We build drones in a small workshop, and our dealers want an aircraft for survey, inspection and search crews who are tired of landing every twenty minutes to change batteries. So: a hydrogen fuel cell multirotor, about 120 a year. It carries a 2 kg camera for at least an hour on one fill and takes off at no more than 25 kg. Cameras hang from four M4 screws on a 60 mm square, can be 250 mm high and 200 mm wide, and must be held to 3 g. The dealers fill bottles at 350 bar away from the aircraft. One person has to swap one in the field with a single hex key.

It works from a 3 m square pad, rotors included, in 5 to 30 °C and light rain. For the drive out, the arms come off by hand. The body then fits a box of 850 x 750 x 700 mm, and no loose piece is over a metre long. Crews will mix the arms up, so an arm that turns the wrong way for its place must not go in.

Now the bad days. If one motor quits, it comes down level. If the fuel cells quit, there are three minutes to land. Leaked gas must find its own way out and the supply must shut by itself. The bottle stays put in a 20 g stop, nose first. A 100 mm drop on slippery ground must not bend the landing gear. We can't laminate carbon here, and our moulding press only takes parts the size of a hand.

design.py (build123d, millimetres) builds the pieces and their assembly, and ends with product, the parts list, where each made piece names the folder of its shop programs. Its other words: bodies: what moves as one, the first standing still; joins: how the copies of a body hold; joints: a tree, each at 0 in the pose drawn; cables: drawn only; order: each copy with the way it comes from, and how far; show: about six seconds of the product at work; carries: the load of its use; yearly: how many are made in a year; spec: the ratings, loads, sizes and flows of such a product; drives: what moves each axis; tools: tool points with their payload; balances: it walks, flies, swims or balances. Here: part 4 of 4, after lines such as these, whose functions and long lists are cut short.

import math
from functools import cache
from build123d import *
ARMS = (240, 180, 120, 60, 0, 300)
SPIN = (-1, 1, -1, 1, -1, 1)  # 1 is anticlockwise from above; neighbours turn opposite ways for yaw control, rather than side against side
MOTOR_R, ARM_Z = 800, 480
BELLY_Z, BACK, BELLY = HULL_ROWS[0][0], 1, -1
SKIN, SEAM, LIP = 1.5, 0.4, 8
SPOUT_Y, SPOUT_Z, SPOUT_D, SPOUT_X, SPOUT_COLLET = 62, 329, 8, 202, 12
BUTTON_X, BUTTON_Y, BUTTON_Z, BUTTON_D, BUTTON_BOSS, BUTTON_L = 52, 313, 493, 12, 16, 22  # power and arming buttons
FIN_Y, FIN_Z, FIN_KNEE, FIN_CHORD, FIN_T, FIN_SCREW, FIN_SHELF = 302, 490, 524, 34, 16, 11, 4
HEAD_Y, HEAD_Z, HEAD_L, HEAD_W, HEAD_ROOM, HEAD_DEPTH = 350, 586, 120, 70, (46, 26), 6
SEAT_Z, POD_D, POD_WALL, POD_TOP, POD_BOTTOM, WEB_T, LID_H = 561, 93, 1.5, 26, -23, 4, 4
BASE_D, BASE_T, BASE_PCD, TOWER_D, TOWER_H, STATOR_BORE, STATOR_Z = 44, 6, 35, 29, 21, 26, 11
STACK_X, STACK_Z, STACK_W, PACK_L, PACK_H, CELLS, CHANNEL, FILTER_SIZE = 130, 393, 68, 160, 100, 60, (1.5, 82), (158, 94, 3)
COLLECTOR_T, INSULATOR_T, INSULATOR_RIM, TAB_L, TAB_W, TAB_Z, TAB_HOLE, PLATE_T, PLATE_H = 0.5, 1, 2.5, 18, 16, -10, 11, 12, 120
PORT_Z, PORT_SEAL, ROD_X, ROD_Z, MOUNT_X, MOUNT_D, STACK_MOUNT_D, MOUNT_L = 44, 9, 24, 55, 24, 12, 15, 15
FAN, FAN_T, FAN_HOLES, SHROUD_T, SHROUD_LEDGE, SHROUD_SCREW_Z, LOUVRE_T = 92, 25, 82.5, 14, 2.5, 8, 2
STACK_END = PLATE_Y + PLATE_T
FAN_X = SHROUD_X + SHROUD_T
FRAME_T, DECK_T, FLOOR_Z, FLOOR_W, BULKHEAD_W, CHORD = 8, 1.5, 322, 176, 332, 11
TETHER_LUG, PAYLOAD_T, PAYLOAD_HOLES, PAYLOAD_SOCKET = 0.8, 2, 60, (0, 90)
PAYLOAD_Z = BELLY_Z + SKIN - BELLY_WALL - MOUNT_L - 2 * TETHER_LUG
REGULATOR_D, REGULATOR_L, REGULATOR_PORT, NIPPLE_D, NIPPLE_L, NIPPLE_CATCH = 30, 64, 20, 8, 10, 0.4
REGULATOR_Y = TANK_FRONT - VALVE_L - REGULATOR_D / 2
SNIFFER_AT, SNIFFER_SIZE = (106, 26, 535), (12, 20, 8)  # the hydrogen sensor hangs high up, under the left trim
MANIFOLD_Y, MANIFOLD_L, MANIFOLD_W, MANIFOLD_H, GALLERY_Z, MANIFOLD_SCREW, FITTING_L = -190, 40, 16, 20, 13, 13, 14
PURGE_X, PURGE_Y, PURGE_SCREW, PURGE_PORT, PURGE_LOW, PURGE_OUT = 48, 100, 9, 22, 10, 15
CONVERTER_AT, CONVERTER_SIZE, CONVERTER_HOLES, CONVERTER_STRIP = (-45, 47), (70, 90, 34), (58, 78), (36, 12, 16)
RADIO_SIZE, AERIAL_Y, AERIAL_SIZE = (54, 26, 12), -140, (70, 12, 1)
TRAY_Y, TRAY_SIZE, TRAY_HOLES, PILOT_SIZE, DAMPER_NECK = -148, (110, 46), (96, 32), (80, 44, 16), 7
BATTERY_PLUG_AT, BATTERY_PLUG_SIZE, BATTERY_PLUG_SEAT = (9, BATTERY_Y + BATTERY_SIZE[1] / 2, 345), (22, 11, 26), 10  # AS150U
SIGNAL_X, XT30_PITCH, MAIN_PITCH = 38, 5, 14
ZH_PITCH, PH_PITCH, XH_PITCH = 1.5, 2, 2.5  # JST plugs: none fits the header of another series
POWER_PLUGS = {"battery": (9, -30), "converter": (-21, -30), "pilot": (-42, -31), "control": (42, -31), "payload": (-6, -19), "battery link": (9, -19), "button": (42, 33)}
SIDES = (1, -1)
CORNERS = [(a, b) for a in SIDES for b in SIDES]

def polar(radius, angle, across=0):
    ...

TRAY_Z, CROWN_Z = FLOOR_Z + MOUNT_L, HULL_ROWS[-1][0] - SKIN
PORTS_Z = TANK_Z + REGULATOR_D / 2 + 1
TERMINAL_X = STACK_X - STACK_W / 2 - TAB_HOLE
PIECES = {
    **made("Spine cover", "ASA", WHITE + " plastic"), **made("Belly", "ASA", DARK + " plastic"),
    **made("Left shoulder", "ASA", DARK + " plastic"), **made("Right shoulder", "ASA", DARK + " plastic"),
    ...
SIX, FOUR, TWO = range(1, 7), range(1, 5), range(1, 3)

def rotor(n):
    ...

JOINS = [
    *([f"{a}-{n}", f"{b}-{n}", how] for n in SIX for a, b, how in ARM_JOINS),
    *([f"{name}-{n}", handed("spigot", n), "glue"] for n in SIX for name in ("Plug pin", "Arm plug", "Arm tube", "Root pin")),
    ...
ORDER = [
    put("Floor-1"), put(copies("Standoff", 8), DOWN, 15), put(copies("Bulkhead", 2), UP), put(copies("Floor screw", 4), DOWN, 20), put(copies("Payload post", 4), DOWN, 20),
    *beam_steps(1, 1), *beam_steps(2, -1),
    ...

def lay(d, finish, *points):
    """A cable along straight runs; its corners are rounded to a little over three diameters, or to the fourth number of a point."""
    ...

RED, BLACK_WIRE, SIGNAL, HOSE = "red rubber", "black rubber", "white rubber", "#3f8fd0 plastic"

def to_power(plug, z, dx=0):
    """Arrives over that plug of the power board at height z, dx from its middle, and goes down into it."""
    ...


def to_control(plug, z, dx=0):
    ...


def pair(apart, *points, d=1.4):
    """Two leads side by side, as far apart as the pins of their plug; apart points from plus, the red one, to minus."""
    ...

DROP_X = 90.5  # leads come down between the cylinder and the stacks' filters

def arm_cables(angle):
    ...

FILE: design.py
def supply_cables():
    x, y, tab = TERMINAL_X, (PACK_L + COLLECTOR_T) / 2, STACK_Z + TAB_Z - TAB_W / 2
    (middle, centre), strip, over, main = CONVERTER_AT, FLOOR_Z + CONVERTER_STRIP[2], 360, 351
    front, rear = (centre + end * (CONVERTER_SIZE[1] - CONVERTER_STRIP[1]) / 2 for end in (-1, 1))
    left, right = middle - 12, middle - 27
    # Each stack has its plus at the rear. Its leads end in ring lugs under the terminal nuts; here they end on the tabs
    cables = [lay(4.5, RED, (x, y, tab), (x, y, over), (left, rear, over), (left, rear, strip)),
              lay(4.5, RED, (-x, y, tab), (-x, y, 367), (right, rear, 348), (right, rear, strip)),
              lay(4.5, BLACK_WIRE, (x, -y, tab), (x, -y, over), (x, front - 4, over), (left, front, over), (left, front, strip)),
              lay(4.5, BLACK_WIRE, (-x, -y, tab), (-x, -y, over), (-x, -25, over), (right, front, over), (right, front, strip))]
    plug_x, plug_y, plug_z = Vector(BATTERY_PLUG_AT) + Vector(0, BATTERY_PLUG_SIZE[2], 0)
    for pole, finish in ((-1, RED), (1, BLACK_WIRE)):
        dx = pole * MAIN_PITCH / 2
        cables += [lay(6, finish, (POWER_PLUGS["converter"][0] + dx, centre + CONVERTER_SIZE[1] / 2, main), *to_power("converter", main, dx)),
                   lay(6, finish, (plug_x + dx, plug_y, plug_z), (plug_x + dx, 35, plug_z), (plug_x + dx, 70, main), *to_power("battery", main, dx))]
    return [*cables, lay(3, SIGNAL, (plug_x, plug_y, plug_z), (plug_x, 35, plug_z), (plug_x, 70, main), *to_power("battery link", main)),
            *pair((XT30_PITCH, 0, 0), *to_power("control", 361)[::-1], (48, 119, 361), *to_control("supply", 361), d=2),
            lay(3.5, BLACK_WIRE, (*PAYLOAD_SOCKET, FLOOR_Z + 6.5), (*PAYLOAD_SOCKET, 343), (-6, 112, 345), *to_power("payload", main))]

def signal_cables():
    pilot_x, pilot_z = PILOT_SIZE[0] / 2, TRAY_Z + 10
    along_x, along_y, lane, across = (PH_PITCH, 0, 0), (0, XH_PITCH, 0), 83, 364
    fans = [lead for k, (s, e) in zip((2, 1, 4, 3), CORNERS) for lead in
            pair(along_y, (s * (FAN_X + 12), e * FAN / 2, STACK_Z + FAN / 2), (s * (FAN_X + 12), e * FAN / 2, 454), (s * DROP_X, e * FAN / 2, 454), (s * DROP_X, e * FAN / 2, 378),
                 *([(s * 86, 0, 374)] if e < 0 else []), *([(-50, 46 + 30 * e, 376), (0, 46 + 30 * e, across)] if s < 0 else []), *to_control(f"fan {k}", across if s < 0 else 352))]
    regulator = [(REGULATOR_PORT + 16, REGULATOR_Y, PORTS_Z + 14), (62, REGULATOR_Y + 4, PORTS_Z + 14), (66, -284, 445), (62, -262, 395), (72, -175, 352)]
    under = [(-58, 268, 420), (-76, 200, 348), (-80, 160, 313), (-82, -128, 313), (-86, -148, 322)]
    sniffer_x, sniffer_y, sniffer_z = Vector(SNIFFER_AT) - Vector(SNIFFER_SIZE[0] / 2, 0, SNIFFER_SIZE[2] / 2)
    aerial_z = BELLY_Z + SKIN + 1.5
    return [
        *fans,
        lay(2, SIGNAL, (STACK_X - STACK_W / 2, 75, 344.5), *to_control("thermistor left", 344.5)),
        lay(2, SIGNAL, (STACK_W / 2 - STACK_X, 75, 344.5), (-86, 75, 344.5), (-84, 75, 358), *to_control("thermistor right", 358)),
        lay(3.5, BLACK_WIRE, *regulator, (lane - 2, -122, 346), (lane - 2, -20, 346), *to_control("regulator", 346)),  # shut-off solenoid and transducer
        lay(2.5, BLACK_WIRE, (6.5, MANIFOLD_Y, 350), (56, MANIFOLD_Y + 4, 350), (lane - 7, -122, 350), (lane - 7, -8, 350), *to_control("manifold", 350)),
        lay(2.5, BLACK_WIRE, (sniffer_x, sniffer_y, sniffer_z), (DROP_X, sniffer_y, sniffer_z), (DROP_X, sniffer_y, 362), *to_control("leak", 348)),
        lay(4, SIGNAL, (CONVERTER_AT[0] + CONVERTER_SIZE[0] / 2, 41, 353), (4, 41, 354), *to_control("stacks", 354)),  # volts, amps and enable of each stack
        *pair(along_x, (PURGE_X - 11, PURGE_Y - 7, 350), *to_control("purge", 350)),
        lay(4, SIGNAL, (-pilot_x, TRAY_Y + 9, pilot_z), (-lane + 8, TRAY_Y + 9, pilot_z), (-lane + 3, -100, 342), (-lane, -5, 340), (-lane, 104, 340), (-70, 120, 348), *to_power("pilot", 350)),
        lay(2.5, SIGNAL, (pilot_x, TRAY_Y + 7, pilot_z), (lane - 10, TRAY_Y + 7, pilot_z), (lane - 10, -110, 354), (lane - 10, -3, 354), *to_control("link", 354)),
        lay(2, SIGNAL, (pilot_x, TRAY_Y - 4, pilot_z), (62, TRAY_Y - 4, pilot_z), (62, TRAY_Y - 4, TRAY_Z - 6), (RADIO_SIZE[0] / 2, TRAY_Y - 4, TRAY_Z - 6)),
        lay(2.5, BLACK_WIRE, (0, HEAD_Y - 13, HEAD_Z - 3), (0, 325, HEAD_Z - 3), (0, FIN_Y, FIN_KNEE), (0, FIN_Y, 470), *under, (-74, TRAY_Y, pilot_z), (-pilot_x, TRAY_Y, pilot_z)),
        *(lay(1.4, SIGNAL, (dx - BUTTON_X, BUTTON_Y - BUTTON_L, BUTTON_Z), (dx - BUTTON_X, 278, BUTTON_Z), *((x + 3.5 + dx, y, z) for x, y, z in under),
              (-70 + dx, TRAY_Y - 5 + dx, pilot_z), (-pilot_x, TRAY_Y - 5 + dx, pilot_z)) for dx in (-1, 1)),
        lay(2.5, RED, (BUTTON_X + 2, BUTTON_Y - BUTTON_L, BUTTON_Z), (BUTTON_X + 2, 278, BUTTON_Z), (60, 266, 420), (46, 215, 352), *to_power("button", 352)),
        lay(2.5, RED, (BUTTON_X - 2, BUTTON_Y - BUTTON_L, BUTTON_Z), (BUTTON_X - 2, 278, BUTTON_Z), (55, 266, 420), (20, 222, 358), (-21, 190, 356), (-21, 128, 351), (-21, 104, 345),
            (-21, CONVERTER_AT[1] + CONVERTER_SIZE[1] / 2, 345)),
        lay(1.8, BLACK_WIRE, (-RADIO_SIZE[0] / 2, TRAY_Y, TRAY_Z - 6), (-36, TRAY_Y, TRAY_Z - 6), (-36, TRAY_Y, 310), (-40, -168, 310), (40, -168, 310), (64, -150, 308), (60, AERIAL_Y + 16, 306),
            (46, AERIAL_Y + 14, 304), (48, AERIAL_Y, aerial_z), (AERIAL_SIZE[0] / 2, AERIAL_Y, aerial_z)),
    ]


def hoses():
    gallery, inlet, outlet, low, out = FLOOR_Z + GALLERY_Z, STACK_Z + PORT_Z, STACK_Z - PORT_Z, FLOOR_Z + PURGE_LOW, FLOOR_Z + PURGE_OUT
    return [lay(6, HOSE, (-REGULATOR_PORT - 16, REGULATOR_Y, PORTS_Z + 14), (-62, REGULATOR_Y + 4, PORTS_Z + 14), (-66, -282, 440), (-52, -262, 385), (0, -240, gallery),
                (0, MANIFOLD_Y - MANIFOLD_W / 2 - FITTING_L, gallery)),
            *(lay(6, HOSE, (s * (MANIFOLD_L / 2 + FITTING_L), MANIFOLD_Y, gallery), (s * 62, MANIFOLD_Y, gallery), (s * STACK_X, -150, inlet), (s * STACK_X, -STACK_END - FITTING_L, inlet)) for s in SIDES),
            lay(4, HOSE, (STACK_X - 18, PURGE_Y, outlet), (PURGE_X + PURGE_PORT, PURGE_Y, outlet)),
            lay(4, HOSE, (18 - STACK_X, PURGE_Y, outlet), (-72, PURGE_Y, outlet), (-45, PURGE_Y, low), (PURGE_X - PURGE_PORT, PURGE_Y, low)),
            lay(4, HOSE, (PURGE_X + PURGE_PORT, PURGE_Y, out), (80, PURGE_Y, out), (96, 105, out), (178, 105, out), (178, 40, 335), (178, -50, SPOUT_Z), (148, -50, SPOUT_Z),
                (148, SPOUT_Y, SPOUT_Z), (SPOUT_X - SPOUT_COLLET, SPOUT_Y, SPOUT_Z))]


def turning(turns, yaw=0):
    return {f"rotor {n}": 360 * (spin * turns + yaw) for n, spin in zip(SIX, SPIN)}


product = {
    "name": "Hydrogen fuel cell hexacopter",
    "yearly": 120,
    "balances": True,
    "pieces": PIECES,
    "bodies": {"airframe": ["Floor-1"], **{f"rotor {n}": rotor(n) for n in SIX}},
    "joins": JOINS,
    "joints": [{"name": f"rotor {n}", "type": "hinge", "on": "airframe", "moves": f"rotor {n}", "at": [*polar(MOTOR_R, a), SEAT_Z + STATOR_Z], "axis": [0, 0, 1]} for n, a in zip(SIX, ARMS)],
    # Direct drive, 0.095 N m/A: 13 A continuous; hover with the payload takes 1.1 N m at 2770 rpm; 21 A give 6.7 kg of thrust at 3750 rpm, 1.83 times the weight in all
    "drives": [{"joint": f"rotor {n}", "by": [f"Stator-{n}", f"Magnet ring-{n}"], "rated": 1.2, "peak": 2, "speed": 22500} for n in SIX],
    "tools": [{"on": "Payload plate-1", "at": [0, 0, PAYLOAD_Z - PAYLOAD_T], "payload_kg": 2}],
    "carries": [{"on": ["Payload plate-1"], "newtons": 60}],  # the payload at 3 g
    # Stacks: each gives 37 V 39 A (59 V unloaded), by a 10 AWG pair to its own channel of the converter. Hover with the payload takes 2275 W at the motors;
    #   with fans, payload and the converter's loss that is 2550 W of the stacks' 2900, and the rest recharges the battery.
    # Bus: converter (50.4 V 64 A) and battery (44.4 V, 105 A, by its AS150U plug) on 8 AWG leads soldered into the power board; 5.4 kW at full thrust, for seconds.
    #   The power button works the battery's main switch and the converter's master enable; without the bus the gas shuts off.
    #   Each motor: 30 A fuse, XT30 output, 14 AWG pair through the arm plug to its speed controller (900 W at full thrust), three phase leads;
    #   its throttle pair runs beside them to a header of the power board, and on by one loom to the flight controller. No encoders or brakes.
    #   The payload's socket has the bus, by a fuse of its own, and a data pair from the flight controller.
    # Bus 3.2 A, by a fuse of its own to the stack controller: four fans, and through its 12 V converter the shut-off solenoid and the purge valve.
    #   It reads volts, amps and temperature of each stack, both pressures and the hydrogen sensor. It enables each channel after the first purge, sheds a weak
    #   or hot stack, shuts the gas on a leak, and reports by a serial link to the flight controller. Each kind of lead has a plug of its own there:
    #   fans XH 2, hydrogen sensor XH 3, purge valve PH 2, manifold PH 3, regulator PH 5, converter PH 7, thermistors ZH 2, link ZH 3.
    # 5 V 1 A, from either of two 100 V regulators on the power board to the flight controller: radio, satellite receiver and arming button, which disarms all six drives.
    # The cables of sensors, throttles, avionics, payload and power button have several cores, and each is drawn as one
    # Air, 6.3 m3/min, holds the cells 33 K over it in hover: nose, gills and belly slots, over the varnished boards, through filters, stacks, fans and louvres.
    # Gas, 0.5 bar: regulator, coupling, manifold, both stacks, purge valve, spout. Both relief devices blow off outside, through the vent pipes.
    "cables": [*(cable for a in ARMS for cable in arm_cables(a)), *supply_cables(), *signal_cables(), *hoses()],
    "order": ORDER,
    "show": [{"move": turning(1), "seconds": 1.5, "steady": True}, {"move": turning(6), "seconds": 2, "steady": True},
             {"move": turning(11, 1), "seconds": 1.5, "steady": True}, {"move": turning(13, 1), "seconds": 1, "steady": True}],
    "spec": {"grams": 16700, "volts": 50, "watts": 2900,
             "loads": [*({"on": f"Pod-{n}", "newtons": 66, "way": [0, 0, 1]} for n in (5, 6)),  # full thrust on a side arm and a corner arm
                       {"on": "Cylinder-1", "newtons": 420, "way": [0, 0, -1]}],  # a landing at 10 g
             "flows": [{"of": "hydrogen", "bar": 0.5, "bore": 1.5, "in": [s * STACK_X, 2 - STACK_END - FITTING_L, STACK_Z + PORT_Z],
                        "out": [s * (STACK_X - 16), STACK_END + 7, STACK_Z - PORT_Z]} for s in SIDES]},
}
